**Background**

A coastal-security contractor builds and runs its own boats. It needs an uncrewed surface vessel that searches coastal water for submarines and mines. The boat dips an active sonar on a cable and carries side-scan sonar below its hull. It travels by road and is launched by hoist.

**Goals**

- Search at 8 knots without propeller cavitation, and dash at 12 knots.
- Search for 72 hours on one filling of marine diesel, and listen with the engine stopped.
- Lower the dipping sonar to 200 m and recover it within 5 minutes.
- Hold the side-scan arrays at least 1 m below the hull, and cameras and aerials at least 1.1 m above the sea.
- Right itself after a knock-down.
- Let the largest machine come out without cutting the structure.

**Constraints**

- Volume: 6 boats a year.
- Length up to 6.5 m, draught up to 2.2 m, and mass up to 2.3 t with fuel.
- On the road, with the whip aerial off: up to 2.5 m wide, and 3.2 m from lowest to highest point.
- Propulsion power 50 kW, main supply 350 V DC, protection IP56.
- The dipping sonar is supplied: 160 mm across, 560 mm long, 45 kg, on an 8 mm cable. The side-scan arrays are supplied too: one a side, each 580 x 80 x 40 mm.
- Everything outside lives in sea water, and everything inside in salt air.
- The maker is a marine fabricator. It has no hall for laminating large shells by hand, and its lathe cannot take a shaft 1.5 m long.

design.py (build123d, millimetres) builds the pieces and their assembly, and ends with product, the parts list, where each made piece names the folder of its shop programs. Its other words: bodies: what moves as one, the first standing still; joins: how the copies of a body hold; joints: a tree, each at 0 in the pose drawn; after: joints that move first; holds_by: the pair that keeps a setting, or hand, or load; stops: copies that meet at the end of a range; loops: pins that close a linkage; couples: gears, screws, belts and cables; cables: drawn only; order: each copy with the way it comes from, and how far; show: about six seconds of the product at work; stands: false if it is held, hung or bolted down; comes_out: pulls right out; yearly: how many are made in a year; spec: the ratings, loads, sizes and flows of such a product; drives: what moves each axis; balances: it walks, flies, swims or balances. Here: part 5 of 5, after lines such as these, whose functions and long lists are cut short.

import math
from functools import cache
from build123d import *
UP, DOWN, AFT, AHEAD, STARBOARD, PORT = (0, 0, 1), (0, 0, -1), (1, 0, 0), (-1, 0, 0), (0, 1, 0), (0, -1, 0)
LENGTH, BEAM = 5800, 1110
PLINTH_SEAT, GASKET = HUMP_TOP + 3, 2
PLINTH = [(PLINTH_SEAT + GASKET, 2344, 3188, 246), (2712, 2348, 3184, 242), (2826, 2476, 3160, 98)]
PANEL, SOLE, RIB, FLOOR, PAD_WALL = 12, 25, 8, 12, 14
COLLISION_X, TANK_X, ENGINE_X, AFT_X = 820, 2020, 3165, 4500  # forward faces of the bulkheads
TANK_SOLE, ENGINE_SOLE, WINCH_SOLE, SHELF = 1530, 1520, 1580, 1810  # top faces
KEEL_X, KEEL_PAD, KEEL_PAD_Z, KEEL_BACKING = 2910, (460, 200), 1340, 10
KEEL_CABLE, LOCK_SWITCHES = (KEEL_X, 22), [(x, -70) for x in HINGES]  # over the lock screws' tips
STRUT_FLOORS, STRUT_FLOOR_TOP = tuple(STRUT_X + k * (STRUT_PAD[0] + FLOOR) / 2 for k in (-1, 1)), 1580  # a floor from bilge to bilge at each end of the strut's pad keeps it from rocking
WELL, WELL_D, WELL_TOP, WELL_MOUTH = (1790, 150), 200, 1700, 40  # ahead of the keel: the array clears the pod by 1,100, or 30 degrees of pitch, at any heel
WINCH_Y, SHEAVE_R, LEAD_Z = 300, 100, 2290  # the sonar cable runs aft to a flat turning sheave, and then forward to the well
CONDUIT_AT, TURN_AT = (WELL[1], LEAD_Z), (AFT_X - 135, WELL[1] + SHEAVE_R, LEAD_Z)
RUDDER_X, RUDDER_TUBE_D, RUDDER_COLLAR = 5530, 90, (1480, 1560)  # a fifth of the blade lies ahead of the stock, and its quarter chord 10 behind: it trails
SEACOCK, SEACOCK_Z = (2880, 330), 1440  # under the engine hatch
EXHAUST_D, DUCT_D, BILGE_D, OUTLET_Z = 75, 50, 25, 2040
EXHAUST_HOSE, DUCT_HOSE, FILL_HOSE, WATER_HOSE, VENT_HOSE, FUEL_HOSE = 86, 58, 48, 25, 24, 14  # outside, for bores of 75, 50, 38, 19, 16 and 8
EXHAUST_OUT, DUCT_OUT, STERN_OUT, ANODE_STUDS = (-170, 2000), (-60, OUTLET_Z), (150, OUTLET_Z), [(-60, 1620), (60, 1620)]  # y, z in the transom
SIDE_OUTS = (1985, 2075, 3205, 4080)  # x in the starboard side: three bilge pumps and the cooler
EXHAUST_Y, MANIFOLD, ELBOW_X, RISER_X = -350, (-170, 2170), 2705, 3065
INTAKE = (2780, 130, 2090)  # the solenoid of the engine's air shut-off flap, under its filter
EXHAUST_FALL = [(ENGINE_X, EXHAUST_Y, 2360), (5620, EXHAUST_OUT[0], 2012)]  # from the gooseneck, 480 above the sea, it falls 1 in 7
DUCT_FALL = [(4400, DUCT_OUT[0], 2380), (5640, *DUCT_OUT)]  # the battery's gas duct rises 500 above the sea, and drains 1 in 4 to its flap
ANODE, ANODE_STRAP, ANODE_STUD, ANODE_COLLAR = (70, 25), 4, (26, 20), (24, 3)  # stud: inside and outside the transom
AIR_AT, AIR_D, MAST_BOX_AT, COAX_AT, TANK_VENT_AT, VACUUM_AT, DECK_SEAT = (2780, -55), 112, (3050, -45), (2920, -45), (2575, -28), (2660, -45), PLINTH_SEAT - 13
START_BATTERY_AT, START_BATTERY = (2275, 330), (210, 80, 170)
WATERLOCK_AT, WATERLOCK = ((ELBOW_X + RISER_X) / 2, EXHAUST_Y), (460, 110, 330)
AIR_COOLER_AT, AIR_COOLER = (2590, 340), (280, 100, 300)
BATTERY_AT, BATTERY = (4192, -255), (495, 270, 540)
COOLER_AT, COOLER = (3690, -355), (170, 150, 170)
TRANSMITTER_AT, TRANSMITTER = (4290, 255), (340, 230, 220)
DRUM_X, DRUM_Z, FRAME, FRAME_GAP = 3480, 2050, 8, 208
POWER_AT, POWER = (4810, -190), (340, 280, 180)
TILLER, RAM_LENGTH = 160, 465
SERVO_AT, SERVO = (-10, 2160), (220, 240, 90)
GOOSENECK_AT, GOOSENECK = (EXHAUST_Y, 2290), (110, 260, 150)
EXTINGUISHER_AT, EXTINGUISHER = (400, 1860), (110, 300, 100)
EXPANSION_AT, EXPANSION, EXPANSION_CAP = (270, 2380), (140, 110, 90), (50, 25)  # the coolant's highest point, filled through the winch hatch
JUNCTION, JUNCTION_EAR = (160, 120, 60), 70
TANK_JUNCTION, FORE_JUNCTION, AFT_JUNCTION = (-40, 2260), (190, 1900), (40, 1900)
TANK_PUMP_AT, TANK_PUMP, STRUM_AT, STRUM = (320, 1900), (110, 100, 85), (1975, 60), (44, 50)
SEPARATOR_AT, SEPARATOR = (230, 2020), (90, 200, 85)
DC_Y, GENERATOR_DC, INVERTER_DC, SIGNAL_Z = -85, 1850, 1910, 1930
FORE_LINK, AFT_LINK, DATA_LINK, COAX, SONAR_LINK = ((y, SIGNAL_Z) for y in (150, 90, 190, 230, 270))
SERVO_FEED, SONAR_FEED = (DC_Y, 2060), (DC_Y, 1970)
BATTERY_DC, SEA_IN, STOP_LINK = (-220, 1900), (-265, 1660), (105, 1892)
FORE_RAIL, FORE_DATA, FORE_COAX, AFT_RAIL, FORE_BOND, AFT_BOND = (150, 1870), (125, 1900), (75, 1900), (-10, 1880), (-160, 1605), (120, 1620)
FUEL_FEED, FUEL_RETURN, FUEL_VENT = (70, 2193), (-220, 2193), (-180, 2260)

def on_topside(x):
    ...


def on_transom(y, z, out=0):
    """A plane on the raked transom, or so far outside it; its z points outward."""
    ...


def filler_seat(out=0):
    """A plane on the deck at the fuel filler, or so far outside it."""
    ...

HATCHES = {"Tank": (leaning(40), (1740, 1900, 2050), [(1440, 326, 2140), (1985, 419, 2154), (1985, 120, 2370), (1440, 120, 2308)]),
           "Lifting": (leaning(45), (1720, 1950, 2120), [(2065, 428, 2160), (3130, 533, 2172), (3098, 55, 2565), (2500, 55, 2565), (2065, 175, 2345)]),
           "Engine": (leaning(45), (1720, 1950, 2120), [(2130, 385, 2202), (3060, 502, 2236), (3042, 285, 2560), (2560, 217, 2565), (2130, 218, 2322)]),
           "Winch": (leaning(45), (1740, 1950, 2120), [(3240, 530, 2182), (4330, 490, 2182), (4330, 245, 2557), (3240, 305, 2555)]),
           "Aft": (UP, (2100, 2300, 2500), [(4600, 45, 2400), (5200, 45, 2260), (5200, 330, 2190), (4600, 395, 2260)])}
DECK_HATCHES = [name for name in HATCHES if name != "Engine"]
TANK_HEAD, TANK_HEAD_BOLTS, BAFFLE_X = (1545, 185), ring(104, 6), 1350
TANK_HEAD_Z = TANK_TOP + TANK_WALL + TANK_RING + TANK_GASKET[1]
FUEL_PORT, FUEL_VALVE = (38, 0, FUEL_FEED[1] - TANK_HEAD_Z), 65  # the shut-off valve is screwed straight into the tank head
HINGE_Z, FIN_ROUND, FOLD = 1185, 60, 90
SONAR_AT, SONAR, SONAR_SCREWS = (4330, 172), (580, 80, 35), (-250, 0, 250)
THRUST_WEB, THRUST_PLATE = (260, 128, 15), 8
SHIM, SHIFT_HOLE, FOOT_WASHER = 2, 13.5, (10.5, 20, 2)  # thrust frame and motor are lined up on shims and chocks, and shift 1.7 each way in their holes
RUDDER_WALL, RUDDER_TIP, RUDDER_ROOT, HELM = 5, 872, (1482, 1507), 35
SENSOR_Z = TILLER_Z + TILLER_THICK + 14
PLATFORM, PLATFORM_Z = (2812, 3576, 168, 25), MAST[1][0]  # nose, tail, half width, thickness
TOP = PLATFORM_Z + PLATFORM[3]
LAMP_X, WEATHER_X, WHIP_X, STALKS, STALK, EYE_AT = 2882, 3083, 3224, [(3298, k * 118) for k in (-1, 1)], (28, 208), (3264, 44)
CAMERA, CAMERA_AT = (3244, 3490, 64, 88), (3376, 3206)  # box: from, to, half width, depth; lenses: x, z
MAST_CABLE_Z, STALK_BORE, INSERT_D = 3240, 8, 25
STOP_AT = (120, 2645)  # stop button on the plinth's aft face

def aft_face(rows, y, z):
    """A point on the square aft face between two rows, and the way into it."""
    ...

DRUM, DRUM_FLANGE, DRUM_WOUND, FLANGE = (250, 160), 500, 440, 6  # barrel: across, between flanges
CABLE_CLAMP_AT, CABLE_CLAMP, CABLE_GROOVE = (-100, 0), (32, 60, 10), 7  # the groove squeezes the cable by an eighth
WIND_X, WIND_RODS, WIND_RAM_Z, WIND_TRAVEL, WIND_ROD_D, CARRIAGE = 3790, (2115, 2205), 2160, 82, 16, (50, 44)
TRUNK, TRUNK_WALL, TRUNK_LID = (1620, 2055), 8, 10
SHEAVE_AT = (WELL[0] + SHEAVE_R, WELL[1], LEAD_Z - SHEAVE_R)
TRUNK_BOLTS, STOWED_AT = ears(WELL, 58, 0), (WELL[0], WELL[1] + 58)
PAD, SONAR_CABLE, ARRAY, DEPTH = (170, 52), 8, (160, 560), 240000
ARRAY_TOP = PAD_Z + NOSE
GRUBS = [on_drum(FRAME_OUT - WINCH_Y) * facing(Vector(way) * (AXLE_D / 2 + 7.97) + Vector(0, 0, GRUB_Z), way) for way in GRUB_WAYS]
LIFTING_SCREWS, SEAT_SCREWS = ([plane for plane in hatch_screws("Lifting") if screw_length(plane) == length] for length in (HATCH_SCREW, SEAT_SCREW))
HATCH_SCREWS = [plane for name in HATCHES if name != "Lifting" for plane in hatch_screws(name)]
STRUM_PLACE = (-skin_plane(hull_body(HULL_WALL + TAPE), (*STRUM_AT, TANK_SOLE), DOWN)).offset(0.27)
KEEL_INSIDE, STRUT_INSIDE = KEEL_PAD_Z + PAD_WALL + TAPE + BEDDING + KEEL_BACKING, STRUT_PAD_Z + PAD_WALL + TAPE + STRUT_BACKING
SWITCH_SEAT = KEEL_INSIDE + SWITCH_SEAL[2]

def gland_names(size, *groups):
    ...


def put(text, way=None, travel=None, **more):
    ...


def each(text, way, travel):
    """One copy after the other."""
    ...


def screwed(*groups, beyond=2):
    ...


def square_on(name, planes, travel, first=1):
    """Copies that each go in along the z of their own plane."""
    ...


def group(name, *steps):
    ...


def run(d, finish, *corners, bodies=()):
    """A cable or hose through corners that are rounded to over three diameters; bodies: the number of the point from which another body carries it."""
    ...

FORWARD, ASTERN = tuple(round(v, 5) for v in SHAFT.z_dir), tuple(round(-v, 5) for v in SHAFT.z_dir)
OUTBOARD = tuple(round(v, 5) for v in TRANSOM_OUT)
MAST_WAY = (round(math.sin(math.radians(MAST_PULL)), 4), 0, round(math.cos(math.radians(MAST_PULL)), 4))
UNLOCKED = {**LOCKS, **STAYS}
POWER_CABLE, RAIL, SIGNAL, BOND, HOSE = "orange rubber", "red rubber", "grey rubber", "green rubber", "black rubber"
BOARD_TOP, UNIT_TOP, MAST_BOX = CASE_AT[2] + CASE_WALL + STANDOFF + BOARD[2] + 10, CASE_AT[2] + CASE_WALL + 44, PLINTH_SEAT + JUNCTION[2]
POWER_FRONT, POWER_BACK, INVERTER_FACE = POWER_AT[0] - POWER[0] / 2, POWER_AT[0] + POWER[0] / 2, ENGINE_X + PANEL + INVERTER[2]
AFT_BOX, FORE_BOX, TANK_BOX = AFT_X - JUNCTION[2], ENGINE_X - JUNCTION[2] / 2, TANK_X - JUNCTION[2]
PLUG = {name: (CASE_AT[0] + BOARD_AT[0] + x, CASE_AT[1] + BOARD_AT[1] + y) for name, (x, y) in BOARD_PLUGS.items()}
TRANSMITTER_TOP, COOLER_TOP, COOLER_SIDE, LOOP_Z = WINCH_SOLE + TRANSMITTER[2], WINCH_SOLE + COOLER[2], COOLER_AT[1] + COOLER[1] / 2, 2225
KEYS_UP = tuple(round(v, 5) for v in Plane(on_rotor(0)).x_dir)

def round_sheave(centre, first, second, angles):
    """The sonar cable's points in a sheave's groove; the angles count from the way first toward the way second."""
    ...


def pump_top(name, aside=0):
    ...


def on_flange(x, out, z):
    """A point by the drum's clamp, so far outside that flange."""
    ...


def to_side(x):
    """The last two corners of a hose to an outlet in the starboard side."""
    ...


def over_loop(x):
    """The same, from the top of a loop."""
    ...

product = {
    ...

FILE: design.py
    "drives": [
        {"joint": "propeller", "by": ["Motor-1", "Motor rotor-1"], "rated": 191, "peak": 290, "speed": 15000},
        {"joint": "rudder", "by": ["Steering ram-1", "Steering rod-1"], "rated": 300, "peak": 400, "speed": 15, "brake": True},
        {"joint": "winch", "by": ["Winch gear motor-1", "Winch output-1"], "rated": 440, "peak": 600, "speed": 330, "brake": True},
        {"joint": "level wind", "by": ["Level wind ram-1", "Level wind rod-1"], "rated": 1500, "peak": 1500, "speed": 20}],
    # Supply
    # 350 V bus: generator set 160 A and battery 200 A, joined in the power unit behind fuses, precharge and contactors.
    #   Each 20 mm cable has two silicone cores of 25 mm2 and a screen, which earths its unit's case.
    #   Propulsion motor, 150 A rated and 230 A peak: inverter, by the 22 mm phase cable; its resolver by the 8 mm cable.
    #   Winch motor, 9 A rated and 13 A peak, with its brake and encoder: winch drive, by the 14 mm hybrid cable.
    #   Sonar transmitter, 7 A in a ping: 10 mm cable. It sends 400 V 5 A through the slip ring and the sonar cable, whose 5.6 ohm lose 7%; the echoes return to the sonar processor by Ethernet.
    # 24 V rail: the power unit's converter, 60 A, with its backup battery. Fused red cables feed the control case, the junction boxes, the steering ram and the aft bilge pump.
    #   Safety board, 6.1 A: autopilot (2 A), radio (2 A), sonar processor (3 A), the stop button's loops (1 A), the keel's loop (1 A) and the stop circuit's outputs (4 A) each have a fuse of their own,
    #     so a flooded sensor or a chafed lead gives a safe stop and leaves control and radio alive. Each contact of the stop button, with a permit from the autopilot, holds one force-guided relay.
    #     The two in series feed RUN: to the ram's enable, by the 12 mm field cable to the engine, and by the red 7 mm cable to the aft junction box, which passes it unswitched to the winch drive's
    #     torque-off and brake, the level wind's torque-off and the transmitter's enable. A third relay, held by the keel's two lock switches in series, feeds the contactors' coils. The autopilot reads the relays back.
    #     In the fore junction box RUN passes the vacuum switch and the extinguisher's switch, and then holds open the engine's intake flap and fuel shut-off and the valve on the tank.
    #   Steering ram, 8 A: power from the power unit, enable from the safety board, commands from the autopilot by CAN. Angle sensor: autopilot.
    #   Aft junction box: level wind 3 A, load pin, cooler 7 A, middle bilge pump 2 A, and the buses of battery, inverter and winch drive.
    #   Fore junction box: generator control, pod, lock switches, seacock 1 A, air cooler 5 A, water sensor, bilge pump 2 A, and the two boxes below.
    #   Tank junction box: tank sender, fuel valve 0.4 A, stowed switch, diaphragm pump 2 A with its level sensor.
    #   Mast junction box: lamp, weather sensor, two satellite receivers, three cameras, stop button; all are 24 V. Their plugged leads are long enough to lift the mast by 300.
    # 24 V start circuit: the start battery feeds the set's starter, 105 A and 400 A at breakaway, by two 35 mm2 cables that lose 0.2 V; the set's alternator charges it by the same cables.
    # Data: the 9 mm trunk takes Ethernet and CAN from the mast, tank and fore boxes to the network switch and the autopilot. The whip has its own coaxial cable to the radio.
    # Bonding: the green cable joins anode, rudder stock, strut, thrust frame, keel, seacock and the power unit's case; a core of the pod's cable joins the pod's frames, which have their own two anodes.
    "cables": [
        {"d": SONAR_CABLE, "finish": "#e07a1f plastic", "through": [
            ["hull", [DRUM_X - 10, WINCH_Y, DRUM_Z + DRUM_WOUND / 2 + 4], [1, 0, 0.05]], ["fairlead", [WIND_X, WINCH_Y, LEAD_Z], list(AFT)], *round_sheave(TURN_AT, STARBOARD, AFT, range(0, 181, 30)),
            *round_sheave(SHEAVE_AT, UP, AHEAD, (0, 30, 60)), ["hull", [*WELL, SHEAVE_AT[2]], list(DOWN)], ["array", [*WELL, ARRAY_TOP], list(DOWN)]]},
        run(SONAR_CABLE, "#e07a1f plastic", *(on_flange(*p) for p in ((0, 52, 0), (0, -65, 0), (10, -65, -65), (-18, -18, -83), (-60, 4.2, -66), (CABLE_CLAMP_AT[0], 4, -50), (CABLE_CLAMP_AT[0], 4, 95), (-55, 4.2, 132), (5, -10.2, 132), (25, -10.2, 128))),
            bodies={0: "drum"}),
        run(12, RAIL, (2350, 320, ENGINE_SOLE + START_BATTERY[2]), (2350, 320, 1745), (2450, 200, 1770), (2530, 200, 1770)),
        run(12, HOSE, (2220, 320, ENGINE_SOLE + START_BATTERY[2]), (2220, 320, 1740), (2220, 160, 1740)),
        run(20, POWER_CABLE, (3080, DC_Y, GENERATOR_DC), (POWER_FRONT, DC_Y, GENERATOR_DC)),
        run(20, POWER_CABLE, (BATTERY_AT[0] + BATTERY[0] / 2, *BATTERY_DC), (POWER_FRONT, *BATTERY_DC)),
        run(20, POWER_CABLE, (POWER_FRONT, DC_Y, INVERTER_DC), (3760, DC_Y, INVERTER_DC), (3500, -300, INVERTER_DC), (INVERTER_FACE, -300, INVERTER_DC)),
        run(22, POWER_CABLE, (3227, -290, 1850), (3227, -290, 1700), (3380, -190, 1700), (3380, -70, 1700)),
        run(8, SIGNAL, (3255, -255, 1850), (3255, -255, 1732), (3330, -150, 1732), (3330, -70, 1732)),
        run(10, POWER_CABLE, (4680, DC_Y, SHELF + POWER[2]), (4680, *SERVO_FEED), (AFT_X, *SERVO_FEED)),
        run(14, POWER_CABLE, (AFT_X - SERVO[2], -90, 2100), (3800, -90, 2100), (3700, -137, DRUM_Z), (DRUM_X + 84, -137, DRUM_Z)),
        run(10, POWER_CABLE, (POWER_FRONT, *SONAR_FEED), (4280, *SONAR_FEED), (4280, 320, SONAR_FEED[1]), (4280, 320, TRANSMITTER_TOP)),
        run(10, POWER_CABLE, (TRANSMITTER_AT[0] - TRANSMITTER[0] / 2, 340, 1640), (4060, 340, 1640), (3900, 465, 1750), (DRUM_X, 475, 1750), (DRUM_X, 475, DRUM_Z - 50)),
        run(8, SIGNAL, (4722, SONAR_LINK[0], UNIT_TOP), (4722, *SONAR_LINK), (4400, *SONAR_LINK), (4400, SONAR_LINK[0], TRANSMITTER_TOP)),
        # control case and steering
        run(10, RAIL, (POWER_BACK, -90, SIGNAL_Z), (5080, -90, SIGNAL_Z), (5080, PLUG["supply"][1], SIGNAL_Z), (*PLUG["supply"], SIGNAL_Z), (*PLUG["supply"], BOARD_TOP)),
        run(8, RAIL, (POWER_BACK, -120, 1965), (5145, -120, 1965), (5145, TILLER - 34, 1965), bodies={2: "ram"}),
        run(6, RAIL, (*PLUG["ram"], BOARD_TOP), (*PLUG["ram"], SIGNAL_Z), (4965, 205, SIGNAL_Z), (5050, 205, SIGNAL_Z), (5125, 245, SIGNAL_Z), (5135, TILLER + 34, SIGNAL_Z), bodies={5: "ram"}),
        run(7, RAIL, (*PLUG["winch bay"], BOARD_TOP), (*PLUG["winch bay"], STOP_LINK[1]), (4862, 116, STOP_LINK[1]), (4780, *STOP_LINK), (AFT_X, *STOP_LINK)),
        run(5, RAIL, (PLUG["computers"][0] + 6, PLUG["computers"][1], BOARD_TOP), (PLUG["computers"][0] + 6, PLUG["computers"][1], 1905), (4950, 225, 1905), (4950, 225, UNIT_TOP)),
        run(5, RAIL, (PLUG["computers"][0] - 6, PLUG["computers"][1], BOARD_TOP), (PLUG["computers"][0] - 6, PLUG["computers"][1], 1905), (4900, 145, 1905), (4810, 192, 1905), (4765, 225, 1905), (4765, 225, UNIT_TOP)),
        run(6, SIGNAL, (4775, 160, UNIT_TOP), (4775, 160, 1950), (4920, 245, 1950), (4970, 245, SIGNAL_Z), (5050, 245, SIGNAL_Z), (5160, 268, SIGNAL_Z), (5160, TILLER + 34, SIGNAL_Z), bodies={6: "ram"}),
        run(7, SIGNAL, (4760, 170, UNIT_TOP), (4760, 170, 1962), (4860, 285, 1962), (4950, 285, SIGNAL_Z), (5400, 285, SIGNAL_Z), (RUDDER_X, 95, 1940), (RUDDER_X, 60, SENSOR_Z + 11), (RUDDER_X, 24, SENSOR_Z + 11)),
        run(12, SIGNAL, (PLUG["field"][0], 138, BOARD_TOP), (PLUG["field"][0], 138, SIGNAL_Z), (4700, *FORE_LINK), (ENGINE_X, *FORE_LINK)),
        run(9, SIGNAL, (4850, 210, UNIT_TOP), (4850, 210, SIGNAL_Z), (4700, *DATA_LINK), (4150, *DATA_LINK), (4050, 190, FORE_DATA[1]), (3880, *FORE_DATA), (ENGINE_X, *FORE_DATA)),
        run(7, HOSE, (4880, COAX[0], UNIT_TOP), (4880, *COAX), (4330, *COAX), (4220, 230, 1875), (4100, FORE_COAX[0], 1875), (4000, *FORE_COAX), (3105, *FORE_COAX), (3105, FORE_COAX[0], 2300), (*COAX_AT, 2450),
            (*COAX_AT, 2700), (3040, -42, 2880), (3200, -28, 3195), (WHIP_X, 0, 3258), (WHIP_X, 0, TOP - 20)),
        run(12, SIGNAL, (4700, AFT_LINK[0], UNIT_TOP), (4700, *AFT_LINK), (AFT_X, *AFT_LINK)),
        run(7, SIGNAL, (*PLUG["autopilot"], BOARD_TOP), (*PLUG["autopilot"], 1910), (4775, 95, 1910), (4775, 95, UNIT_TOP)),
        run(5, SIGNAL, (4740, 174, UNIT_TOP), (4740, 174, 1905), (4740, 220, 1905), (4740, 220, UNIT_TOP)),
        run(5, SIGNAL, (4775, 250, UNIT_TOP), (4775, 250, 1905), (4845, 250, 1905), (4845, 250, UNIT_TOP)),
        run(10, RAIL, (POWER_FRONT, -66, AFT_RAIL[1]), (4605, -62, AFT_RAIL[1]), (4565, *AFT_RAIL), (AFT_X, *AFT_RAIL)),
        run(10, RAIL, (AFT_BOX, 100, 1852), (3900, 100, 1852), (3780, *FORE_RAIL), (ENGINE_X, *FORE_RAIL)),
        run(6, RAIL, (POWER_BACK, -70, 1860), (5070, -45, 1860), (5070, -20, 1730), (4700, 0, 1680), (*pump_top("aft", -26)[:2], 1640), pump_top("aft", -26)),
        # bonding
        run(7, BOND, on_transom(*ANODE_STUDS[1], -ANODE_STUD[0]).origin, (5620, 90, 1620), (5200, 70, STRUT_FLOOR_TOP + 25), (5120, 0, STRUT_FLOOR_TOP + 20), (5120, 0, STRUT_INSIDE)),
        run(7, BOND, (5100, 0, STRUT_INSIDE), (5100, 0, 1700), (5110, -45, 1760), (5110, -45, 1840), (5050, -130, 1850), (POWER_BACK, -130, 1850)),
        run(7, BOND, (POWER_BACK, -170, 1850), (RUDDER_X - 265, -170, 1850), (RUDDER_X - 125, -60, 1850), (RUDDER_X - 85, 0, 1866), (RUDDER_X - 40, 0, 1866), bodies={4: "rudder"}),
        run(7, BOND, (5050, 0, STRUT_INSIDE), (5050, 0, STRUT_FLOOR_TOP + 20), (4700, *AFT_BOND), (4485, *AFT_BOND), (4420, 100, 1620), (3900, 100, 1620), (3820, 165, 1630), (3820, 165, WINCH_SOLE + SHIM + THRUST_PLATE)),
        run(7, BOND, (3790, FORE_BOND[0], WINCH_SOLE + SHIM + THRUST_PLATE), (3770, FORE_BOND[0], 1625), (3650, *FORE_BOND), (3110, *FORE_BOND), (3080, -110, 1480), (3070, -20, 1420), (3070, -20, KEEL_INSIDE)),
        run(7, BOND, (3070, 20, KEEL_INSIDE), (3070, 20, 1430), (3040, 150, 1480), (2990, 160, 1535), (SEACOCK[0], 160, 1535), (SEACOCK[0], SEACOCK[1] - 20, 1535)),
        # aft junction box
        run(6, SIGNAL, (AFT_BOX, 60, 1945), (3900, 60, 1945), (3900, -70, WIND_RAM_Z), (WIND_X + 24, -70, WIND_RAM_Z)),
        run(5, RAIL, (AFT_BOX, 75, 1945), (3915, 75, 1945), (3915, -70, WIND_RAM_Z + 15), (WIND_X + 24, -70, WIND_RAM_Z + 15)),
        run(6, RAIL, (4470, 10, 1960), (4470, 10, 2040)),
        run(5, RAIL, (4446, 90, 1840), (4446, 90, 1770), (4446, TRANSMITTER_AT[1] - TRANSMITTER[1] / 2, 1770)),
        run(5, SIGNAL, (4470, 105, 1960), (4470, 115, 2000), (4450, 118, 2100), (4430, 118, LEAD_Z + 38), (TURN_AT[0], 190, LEAD_Z + 38), (TURN_AT[0], TURN_AT[1] - 15, LEAD_Z + 38)),
        run(6, SIGNAL, (AFT_BOX, -20, 1880), (4390, -20, 1880), (4390, -120, 1880)),
        run(6, SIGNAL, (4470, 80, 1960), (4470, 80, 1985), (4470, 50, 2015), (4470, 50, 2040)),
        run(6, SIGNAL, (AFT_BOX, -25, 1945), (3700, -25, 1945), (3400, -260, 1945), (INVERTER_FACE, -260, 1945)),

        run(6, SIGNAL, (AFT_BOX, -25, 1855), (4380, -25, 1855), (4100, -30, 1795), (3850, -30, 1795), (3850, -310, 1795), (3740, -310, 1795), (3740, -310, COOLER_TOP)),
        run(6, SIGNAL, (AFT_BOX, 26, 1855), (*pump_top("mid", 26)[:2], 1855), pump_top("mid", 26)),
        # fore and tank junction boxes
        run(8, SIGNAL, (FORE_BOX, 135, 1960), (FORE_BOX, 135, 2020), (3095, 110, 2020), (3060, 110, 2020)),
        run(5, RAIL, (FORE_BOX, 175, 1960), (FORE_BOX, 175, INTAKE[2]), (INTAKE[0], 175, INTAKE[2]), INTAKE),
        run(5, RAIL, (FORE_BOX, 122, 1960), (FORE_BOX, 122, 2000), (FORE_BOX, -100, 2100), (FORE_BOX, -100, 2400), (VACUUM_AT[0], -100, 2460), (*VACUUM_AT, 2475), (*VACUUM_AT, DECK_SEAT - 50)),
        run(5, SIGNAL, (FORE_BOX, 270, 1910), (FORE_BOX, 300, 1910), (2200, 300, 1910), (2160, 250, 1940), (TANK_X + PANEL + SEPARATOR[2], 250, 1940)),
        run(10, SIGNAL, (FORE_BOX, 135, 1840), (FORE_BOX, 135, 1535), (2990, 70, 1525), (*KEEL_CABLE, 1480), (*KEEL_CABLE, 1262), (KEEL_X, 10, 1170), (KEEL_X, 0, 1090), (3200, 0, 350), (3225, 10, 305), (3290, 45, 300), (3450, 45, 305),
            (4120, 0, 290), (4120, 0, SONAR_AT[1] + SONAR[1] / 2), bodies={5: "keel"}),
        *(run(5, SIGNAL, (FORE_BOX, y, 1840), (FORE_BOX, y, z), (3060, 100, z), (*at, z), (*at, SWITCH_SEAT + 20)) for at, y, z in zip(LOCK_SWITCHES, (152, 164), (1548, 1556))),
        run(6, SIGNAL, (FORE_BOX, 250, 1840), (FORE_BOX, 250, 1700), (2812, 395, 1700), (2812, 345, 1640), (2812, 345, SEACOCK_Z + PAD_WALL + 96)),
        run(6, SIGNAL, (FORE_BOX, 270, 1860), (FORE_BOX, 310, 1860), (2680, 310, 1860), (2680, 310, ENGINE_SOLE + AIR_COOLER[2])),
        run(5, SIGNAL, (FORE_BOX, 270, 1940), (FORE_BOX, EXTINGUISHER_AT[0] - EXTINGUISHER[0] / 2, 1940)),
        run(6, SIGNAL, (FORE_BOX, 270, 1885), (FORE_BOX, 310, 1885), (2115, 310, 1885), (2115, -6, 1800), (*pump_top("fore", -26)[:2], 1600), pump_top("fore", -26)),
        run(9, SIGNAL, (FORE_BOX, 220, 1960), (FORE_BOX, 220, 2130), (2150, 220, 2130), (2120, *TANK_JUNCTION), (TANK_X, *TANK_JUNCTION)),
        run(6, SIGNAL, (TANK_BOX, -20, 2230), (1680, -20, 2230), (TANK_HEAD[0] + 60, TANK_HEAD[1] - 60, 2222), (TANK_HEAD[0] + 21, TANK_HEAD[1] - 21, 2222)),
        run(5, SIGNAL, (TANK_BOX, 20, 2230), (1730, 20, 2230), (1730, STOWED_AT[1], 2150), (*STOWED_AT, 2150), (*STOWED_AT, TRUNK[1] + 30)),
        run(5, RAIL, (TANK_BOX, 0, 2245), (TANK_HEAD[0] + 70, 0, 2245), (TANK_HEAD[0] + 70, TANK_HEAD[1], 2235), (TANK_HEAD[0] + 70, TANK_HEAD[1], FUEL_FEED[1] + 17)),
        run(6, SIGNAL, (1998, 28, 2200), (1998, 28, 1980), (1998, 295, 1980), (1998, 295, TANK_PUMP_AT[1] + TANK_PUMP[1] / 2)),
        run(4, SIGNAL, (1998, 295, TANK_PUMP_AT[1] - TANK_PUMP[1] / 2), (1998, 295, 1600), (1993, STRUM_AT[1], 1470), STRUM_PLACE.offset(STRUM[1] - 25).origin + Vector(18, 0, 0)),
        # mast
        run(12, SIGNAL, (FORE_BOX, 250, 1960), (FORE_BOX, 250, 2300), (*MAST_BOX_AT, 2440), (*MAST_BOX_AT, PLINTH_SEAT)),
        run(6, SIGNAL, (3005, 0, MAST_BOX), (3005, 0, 2720), (LAMP_X, 0, 3100), (LAMP_X, 0, TOP - 20)),
        run(6, SIGNAL, (WEATHER_X, 0, MAST_BOX), (WEATHER_X, 0, TOP - 20)),
        *(run(4, SIGNAL, (3090, k * 26, MAST_BOX), (3090, k * 26, 2850), (3160, k * 7, MAST_CABLE_Z + 6), (3268, k * 7, MAST_CABLE_Z + 6), (x, k * 40, PLATFORM_Z - 22), (x, y, PLATFORM_Z - 22), (x, y, TOP + STALK[1] + 18))
          for k, (x, y) in zip((-1, 1), STALKS)),
        run(4, SIGNAL, (3105, 0, MAST_BOX), (3105, 0, 2850), (3150, 0, MAST_CABLE_Z), (EYE_AT[0], 0, MAST_CABLE_Z), (*EYE_AT, MAST_CABLE_Z + 10), (*EYE_AT, TOP - 20)),
        *(run(4, SIGNAL, (3060, k * 20, MAST_BOX), (3060, k * 20, 2850), (3170, k * 6, MAST_CABLE_Z - 7), (3268, k * 6, MAST_CABLE_Z - 7), (3300, k * 18, 3230), (3340, k * 6, 3222), (CAMERA_AT[0], k * 6, 3220), (CAMERA_AT[0], k * 28, 3220))
          for k in (-1, 1)),
        run(5, SIGNAL, (3095, MAST_BOX_AT[1] + JUNCTION[0] / 2, 2605), (3095, STOP_AT[0], STOP_AT[1] - 1), (3136, STOP_AT[0], STOP_AT[1] - 1)),
        # Hoses, by their outside diameters; each has two hose clips at each end, which are not drawn
        # fuel: fill; vent, which rises all the way to the plinth; feed, from the valve on the tank through the water separator; return
        run(FILL_HOSE, HOSE, filler_seat(-42).origin + Vector(25, 0, 0), (TANK_HEAD[0] - 38, TANK_HEAD[1], TANK_HEAD_Z + 36)),
        run(VENT_HOSE, HOSE, (TANK_HEAD[0], TANK_HEAD[1] - 38, 2198), (TANK_HEAD[0], -120, 2215), (1900, *FUEL_VENT), (2130, *FUEL_VENT), (2400, -50, 2370), (*TANK_VENT_AT, 2400), (*TANK_VENT_AT, PLINTH_SEAT - 45)),
        run(FUEL_HOSE, HOSE, (TANK_HEAD[0] + FUEL_PORT[0] + FUEL_VALVE, TANK_HEAD[1], FUEL_FEED[1]), (1700, TANK_HEAD[1], FUEL_FEED[1]), (1700, *FUEL_FEED), (2112, *FUEL_FEED), (2104, FUEL_FEED[0], 2075),
            (2090, SEPARATOR_AT[0] - SEPARATOR[0] / 2, 2075)),
        run(FUEL_HOSE, HOSE, (TANK_X + PANEL + SEPARATOR[2], SEPARATOR_AT[0], 2075), (2260, SEPARATOR_AT[0], 2075), (2260, 120, 2075)),
        run(FUEL_HOSE, HOSE, (TANK_HEAD[0] + 27, TANK_HEAD[1] - 27, FUEL_RETURN[1]), (1650, 80, FUEL_RETURN[1]), (1650, *FUEL_RETURN), (2115, *FUEL_RETURN), (2115, -145, 1880), (2180, -145, 1880)),
        # exhaust: down to the waterlock, up to the gooseneck, and down to the transom
        run(EXHAUST_HOSE, HOSE, (ELBOW_X, EXHAUST_Y, MANIFOLD[1] - 120), (ELBOW_X, EXHAUST_Y, ENGINE_SOLE + WATERLOCK[2])),
        run(EXHAUST_HOSE, HOSE, (RISER_X, EXHAUST_Y, ENGINE_SOLE + WATERLOCK[2]), (RISER_X, EXHAUST_Y, GOOSENECK_AT[1] - GOOSENECK[1] / 2)),
        run(EXHAUST_HOSE, HOSE, *EXHAUST_FALL, on_transom(*EXHAUST_OUT, -50).origin),
        # sea water: through the air cooler to the engine; through the cooler overboard; to the shaft seal
        run(WATER_HOSE, HOSE, (SEACOCK[0] - 45, SEACOCK[1] - 10, 1605), (AIR_COOLER_AT[0] + AIR_COOLER[0] / 2, SEACOCK[1] - 10, 1605)),
        run(WATER_HOSE, HOSE, (AIR_COOLER_AT[0] - AIR_COOLER[0] / 2, AIR_COOLER_AT[1] + 25, 1785), (2160, AIR_COOLER_AT[1] + 25, 1785), (2160, 220, 1690), (2160, 140, 1690)),
        run(WATER_HOSE, HOSE, (SEACOCK[0] + 45, SEACOCK[1], 1600), (3060, SEACOCK[1], 1600), (3060, 150, 1582), (3060, -70, 1582), (3060, *SEA_IN), (3400, *SEA_IN), (3500, -320, SEA_IN[1]), (COOLER_AT[0] - COOLER[0] / 2, -320, SEA_IN[1])),
        run(WATER_HOSE, HOSE, (3750, COOLER_SIDE, 1665), (3750, 0, 1665), (4065, 200, 1700), (4070, 382, 1850), *to_side(SIDE_OUTS[3])),
        run(FUEL_HOSE, HOSE, (3715, COOLER_SIDE, 1640), (3715, -100, 1640), (3950, -95, 1640), (3950, -95, 1427), (3950, -30, 1427)),
        # coolant: cooler, inverter, motor, battery; the expansion tank's hose falls all the way to the pump's inlet
        run(16, "blue rubber", (3640, -400, COOLER_TOP), (3640, -400, 1990), (INVERTER_FACE, -400, 1990)),
        run(16, "blue rubber", (INVERTER_FACE, -360, 1875), (3560, -360, 1875), (3560, -40, 1720), (3420, -40, 1720)),
        run(16, "blue rubber", (3420, 30, 1710), (3850, 30, 1710), (3850, -180, 1710), (BATTERY_AT[0] - BATTERY[0] / 2, -180, 1710)),
        run(16, "blue rubber", (BATTERY_AT[0] - BATTERY[0] / 2, -360, 1710), (COOLER_AT[0] + COOLER[0] / 2, -360, 1710)),
        run(16, "blue rubber", (3250, 230, EXPANSION_AT[1] - EXPANSION[1] / 2), (3250, 230, 2260), (3290, -150, 2215), (*COOLER_AT, 2170), (*COOLER_AT, COOLER_TOP)),
        # the battery's burst disc vents overboard through corrugated stainless duct in a glass sleeve: one module's 100 litres a second pass at 51 m/s
        run(DUCT_HOSE, "stainless steel", (4100, -170, WINCH_SOLE + BATTERY[2]), (4100, -170, DUCT_FALL[0][2]), *DUCT_FALL, on_transom(*DUCT_OUT, -50).origin),
        # each bilge pump has its own hose, with a loop above its outlet
        run(WATER_HOSE, "white rubber", STRUM_PLACE.offset(STRUM[1]).origin, (*STRUM_AT, 1480), (STRUM_AT[0], TANK_PUMP_AT[0], 1600), (STRUM_AT[0], TANK_PUMP_AT[0], TANK_PUMP_AT[1] - TANK_PUMP[1] / 2)),
        run(WATER_HOSE, "white rubber", (TANK_X - TANK_PUMP[2], *TANK_PUMP_AT), (1730, 295, 1900), (1730, 270, LOOP_Z), (1965, 270, LOOP_Z), (1965, 270, OUTLET_Z), on_topside(SIDE_OUTS[0]).offset(-50).origin),
        run(WATER_HOSE, "white rubber", pump_top("fore"), (*pump_top("fore")[:2], LOOP_Z), *over_loop(SIDE_OUTS[1])),
        run(WATER_HOSE, "white rubber", pump_top("mid"), (*pump_top("mid")[:2], LOOP_Z), *over_loop(SIDE_OUTS[2])),
        run(WATER_HOSE, "white rubber", pump_top("aft"), (*pump_top("aft")[:2], 1730), (5280, 40, 1730), (5280, 40, 2205), (5600, *STERN_OUT), on_transom(*STERN_OUT, -50).origin)],
    "order": [
        put("Hull port"), put("Hull starboard", STARBOARD, 600), put("Seam tape", in_place="poured"),
        group("strut", put("Strut"), put("Strut bearing", ASTERN, 150), put("Set screw*2", STARBOARD, 12)), put("@strut", DOWN, 100), put("Strut backing", UP, 700), *screwed("strut"),
        put("Stern tube", ASTERN, 400), put("Tube bearing", ASTERN, 110), put("Tube potting", in_place="poured"),
        put("Anode stud*2", OUTBOARD, 30), put("Nut M8*2", [-v for v in OUTBOARD], 20), put("Anode", OUTBOARD, 30), put("Anode nut*2", OUTBOARD, 30),
        group("rudder tube", put("Rudder tube"), put("Rudder bush-1", DOWN, 55), put("Rudder bush-2", UP, 75), *each("Lip seal*2", UP, 25)), put("@rudder tube", DOWN, 330),
        put("Sea inlet", DOWN, 70), put("Seacock", UP, 800),
        group("fore spar", put("Knuckle-1"), put("Spar-1", DOWN, 30), put("Hinge bush-1", AHEAD, 65)),
        group("aft spar", put("Knuckle-2"), put("Spar-2", DOWN, 30), put("Hinge bush-2", AHEAD, 65)),
        group("keel", put("Hinge base"), put("Stop block*2", DOWN, 30), put("Hinge cheek*4", DOWN, 90), put("@fore spar", DOWN, 200), put("@aft spar", DOWN, 200),
              put("Hinge pin-1", AHEAD, 110), put("Hinge pin-2", AFT, 110), put("Pin cap-1", AFT, 10), put("Pin cap-2", AHEAD, 10), put("Lock washer*2", STARBOARD, 40), *screwed("fore pin", "aft pin", "lock"),
              put("Pod frame-2", STARBOARD, 50), *screwed("spars"), put("Frame spacer*2", PORT, 100), put("Pod electronics", PORT, 100), put("Pod frame-1", PORT, 60), put("Nut M12*4", PORT, 30), put("Ballast rod*2", STARBOARD, 250),
              *each("Ballast plate*5", PORT, 140), *each("Ballast plate*6-10", STARBOARD, 140), put("Nut M16*2", PORT, 40), put("Nut M16*3-4", STARBOARD, 40),
              put("Side-scan array-1, Pod anode-1", PORT, 50), put("Side-scan array-2, Pod anode-2", STARBOARD, 50), *screwed("port sonar", "starboard sonar"), put("Fin port", PORT, 300), put("Fin starboard", STARBOARD, 300),
              *(put(name, path=[[0, k * 25, -18], [0, k * 220, 0]]) for name, k in (("Pod port", -1), ("Pod starboard", 1))), *screwed("pod"), put("Nose fairing, Middle fairing, Tail fairing", STARBOARD, 200)),
        put("Keel bedding", in_place="poured"), put("@keel", DOWN, 100), put("Keel backing", UP, 800), *screwed("keel"), put("Switch seal*2", UP, 20), put("Lock switch*2", UP, 80), put(gland_names(20, "keel"), UP, 20),
        put("Collision bulkhead", path=[[300, 0, 0], [0, 0, 900]]), put("Collision bulkhead bed", in_place="poured"),
        group("tank bulkhead", put("Tank bulkhead"), put("Bilge pump-1", AFT, 30), *screwed("fore pump")), put("@tank bulkhead", UP, 850), put("Tank bulkhead bed", in_place="poured"), put("Strum", UP, 800),
        put("Engine bulkhead", UP, 1300), put("Engine bulkhead bed", in_place="poured"), put("Engine sole", UP, 1100), put("Shaft seal", FORWARD, 60), put("Winch sole", UP, 1100),
        group("aft bulkhead", put("Aft bulkhead"), put("Bilge pump-3", AFT, 30), *screwed("aft pump"), put(gland_names(20, AFT_X), AFT, 20), put(gland_names(32, AFT_X), AFT, 20), put("Steering shelf", AFT, 60)),
        put("@aft bulkhead", UP, 850), put("Aft bulkhead bed", in_place="poured"), put("Exhaust outlet, Duct outlet, Bilge outlet-1", OUTBOARD, 60),
        group("thrust frame", put("Thrust web"), put("Thrust cheek-1", STARBOARD, 30), put("Thrust cheek-2", PORT, 30)),
        group("thrust block", put("Thrust housing"), put("Thrust bearing outer, Thrust bearing inner", ASTERN, 30), put("@thrust frame", ASTERN, 150), *screwed("thrust housing"), put("Inner shaft", ASTERN, 170),
              put("Bearing nut", FORWARD, 130), put("Coupling key, Muff key-2", KEYS_UP, 20), put("Coupling", FORWARD, 60), put("Muff", [-v for v in KEYS_UP], 30)),
        put("Shim*4, Motor chock*4", UP, 30), put("@thrust block", UP, 700), put("Tail shaft", ASTERN, 1450), put("Propeller key", KEYS_UP, 15), *each("Muff key-1, Muff cap", KEYS_UP, 900), *screwed("muff"),
        put("Motor, Motor rotor", path=[[round(58 * v, 2) for v in FORWARD], [0, 0, 140], [100, 0, 0], [0, 0, 700]]), put("Foot washer*8", UP, 20), *screwed("thrust frame", "motor"),
        put("Bilge pump-2", UP, 1200), *screwed("mid pump"), put("Propeller", ASTERN, 130), put("Propeller washer", ASTERN, 50), *each("Thin nut, Propeller nut", ASTERN, 45),
        put("Battery, Sonar transmitter", UP, 900), *screwed("battery", "transmitter", beyond=700), put("Engine mount*4", UP, 30), put("Silencer, Air cooler, Start battery", UP, 900), *screwed("silencer", "air cooler", "start battery", beyond=700),
        put(gland_names(20, TANK_X, ENGINE_X), AFT, 20), put(gland_names(32, TANK_X, ENGINE_X), AFT, 20), put("Water separator", AFT, 30), *screwed("separator", beyond=160),
        put("Inverter", AFT, 30), *(put(name, path=[[-30, 0, 0], [0, 0, 800]]) for name in ("Junction box-2", "Extinguisher", "Gooseneck", "Junction box-3", "Winch drive")),
        *screwed("inverter", "fore junction", "gooseneck", "extinguisher", "servo", "aft junction", beyond=160),
        group("tank", put("Tank bottom"), put("Tank baffle", UP, 30), put("Tank side", PORT, 100), *each("Tank short side, Tank notch wall", STARBOARD, 100), *each("Tank lid, Tank ring, Tank gasket", UP, 30), put("Tank head", UP, 580), *screwed("tank head"),
              put("Fuel valve", AFT, 20)),
        group("tank on its sole", put("Tank sole"), put("@tank", UP, 30), *screwed("tank")), put("@tank on its sole", UP, 900), put("Junction box-1, Diaphragm pump", AHEAD, 30), *screwed("tank junction"), *screwed("tank pump", beyond=160),
        put("Generator set", UP, 1000), *screwed("genset", beyond=700), put("Cooler", UP, 700), *screwed("cooler"),
        *square_on("Bilge outlet", map(on_topside, SIDE_OUTS), 60, 2),
        group("sheave bracket", put("Sheave base"), put("Sheave cheek*2", UP, 20), put("Keeper*2", PORT, 60), put("Cable wiper", DOWN, 15)),
        group("trunk", put("Trunk"), put("Trunk brace", AFT, 60), put("Docking pad", DOWN, 450), put("@sheave bracket", UP, 30), *screwed("trunk"), put("Stowed switch", UP, 50),
              put("Sheave-1", AFT, 200), put("Sheave pin", STARBOARD, 90), put("Sheave nut-1", PORT, 25)),
        put("@trunk", UP, 600), put("Conduit", AFT, 1180), put("Conduit nut-1", AHEAD, 15), put("Conduit nut-2", AFT, 15),
        group("turning bracket", put("Turning base-1"), put("Turning cheek*2", AHEAD, 20), put("Keeper*3-4", UP, 60)), put("@turning bracket", AHEAD, 30), put("Turning base-2", AFT, 30), *screwed("turning base", beyond=160),
        put("Backing nut*2", AFT, 25), put("Sheave-2", AHEAD, 200), put("Load pin", UP, 90), put("Sheave nut-2", DOWN, 25),
        group("drum", put("Drum flange-1"), put("Drum hub", PORT, 60), put("Drum barrel", STARBOARD, 60), put("Drum flange-2", STARBOARD, 30), put("Drum axle", STARBOARD, 30),
              put("Cable clamp", STARBOARD, 20), *screwed("cable clamp"), put("Wound cable", in_place="wound")),
        group("bearing frame", put("Bearing frame"), put("Weld nut*4", PORT, 15)),
        group("winch", put("Drive frame"), put("Winch gear motor, Winch output", PORT, 110), *screwed("gearbox"), put("Guide rod*2", STARBOARD, 30), *screwed("rods in"), put("Fairlead", STARBOARD, 140),
              put("Roller guide", UP, 80), *screwed("roller guide"), put("Level wind ram, Level wind rod", PORT, 130), *screwed("wind ram"), put("@drum", STARBOARD, 150), put("@bearing frame", STARBOARD, 140), *screwed("rods out"),
              put("Drum bearing, Drum bearing insert", STARBOARD, 55), *square_on("Grub screw", map(Plane, GRUBS), 10), put("Slip ring, Slip ring rotor", STARBOARD, 40), *screwed("drum bearing")),
        put("@winch", UP, 1000), *screwed("frames"), put("Sonar array", DOWN, 750),
        put("Expansion tank", path=[[30, 0, 0], [0, 0, 400]]), *screwed("expansion tank", beyond=160), put("Breather-1", AFT, 20), put("Breather-2", AHEAD, 20),
        group("rudder", put("Rudder stock"), put("Rudder tang", AFT, 60), put("Rudder port", PORT, 50), put("Rudder starboard", STARBOARD, 50), put("Tip foil", DOWN, 60)), put("@rudder", DOWN, 380),
        put("Carrier washer", UP, 45), put("Tiller key", AFT, 20), put("Tiller", UP, 65), *screwed("tiller", beyond=160), put("Sensor magnet", UP, 25), put("Rudder stop*2, Ram post", UP, 25), *screwed("post", "rudder stops"),
        put("Steering ram, Steering rod", UP, 300), put("Shoulder screw*2", UP, 50),
        group("angle sensor", put("Sensor bracket"), put("Angle sensor", DOWN, 20), *screwed("sensor")), put("@angle sensor", UP, 300), *screwed("sensor bracket"),
        put("Power unit", UP, 400), *screwed("power"), put("Case mount*4", UP, 25),
        group("control case", put("Case tray"), put("Case side*2", UP, 150), put("Case rim", UP, 20), put(gland_names(20, "case fore"), AHEAD, 15), put(gland_names(20, "case aft"), AFT, 15), put("Standoff*6", UP, 10),
              put("Safety board", UP, 160), *screwed("board"), put("Autopilot, Sonar processor, Radio and switch", UP, 160), *screwed("computers"), *each("Case gasket, Case cover", UP, 20), *screwed("cover")),
        put("@control case", UP, 400), *screwed("case"), put("Prop stud*2", UP, 40), put("Transport prop*2", UP, 70),
        group("cameras", put("Camera housing"), put("Side camera-1", PORT, 60), put("Side camera-2", STARBOARD, 60)),
        group("mast", put("Plinth"), put("Stop button", [-v for v in aft_face(PLINTH[:2], *STOP_AT)[1]], 55), put("Stop button nut", aft_face(PLINTH[:2], *STOP_AT)[1], 50), put("Plinth base", DOWN, 30),
              put("Mast", MAST_WAY, 40), put("Platform", UP, 20), put("Platform insert*6", UP, 30), put("Bow camera, Bow camera window", UP, 30), put("Lamp, Weather sensor, Whip, Antenna stalk*2", UP, 30), put("Satellite antenna*2", UP, 25),
              put("@cameras", AFT, 350), *screwed("camera")),
        group("lifting hatch", put("Lifting hatch"), put("Engine coaming", [-v for v in HATCHES["Engine"][0]], 300)),
        group("deck", put("Deck"), *(put(f"{name} coaming", [-v for v in HATCHES[name][0]], 300) for name in DECK_HATCHES), put("Fuel filler", [round(v, 5) for v in filler_seat().z_dir], 80),
              *each("Lifting hatch seal, @lifting hatch", HATCHES["Lifting"][0], 300), *square_on("Hatch screw", LIFTING_SCREWS, 20, len(HATCH_SCREWS) + 1), *square_on("Seat screw", SEAT_SCREWS, 24),
              put(gland_names(20, "deck") + ", Vacuum switch", DOWN, 15), put("Air valve, Tank vent, Junction box-4", UP, 80), *screwed("mast junction"), put("Plinth gasket", UP, 160), put("@mast", UP, 170), *screwed("plinth", "plinth on hatch")),
        put("@deck", UP, 700), *(put(f"{name} bulkhead cap", in_place="poured") for name in ("Collision", "Tank", "Engine", "Aft")),
        *(step for name, (way, *_) in HATCHES.items() if name != "Lifting" for step in each(f"{name} hatch seal, {name} hatch", way, 250)), *square_on("Hatch screw", HATCH_SCREWS, 20)],
    "show": [
        {"move": {"propeller": 1080, "rudder": HELM}, "seconds": 1, "steady": True},
        {"move": {"propeller": 2520, "rudder": -HELM}, "seconds": 1.2, "steady": True},
        {"move": {"rudder": 0, "winch": 460, "sheave": 790, "turning sheave": 790, "level wind": 30}, "seconds": 1.5},
        {"move": {"winch": 0, "sheave": 0, "turning sheave": 0, "level wind": 0}, "seconds": 1},
        {"move": UNLOCKED, "seconds": 0.5},
        {"move": {"keel": FOLD}, "seconds": 1.5}],
    # the IP number is an estimate: the hull is closed, but air enters by the mast
    "spec": {"grams": 2000000, "size": [LENGTH, BEAM, None], "volts": 350, "watts": 50000, "ip": 56}}
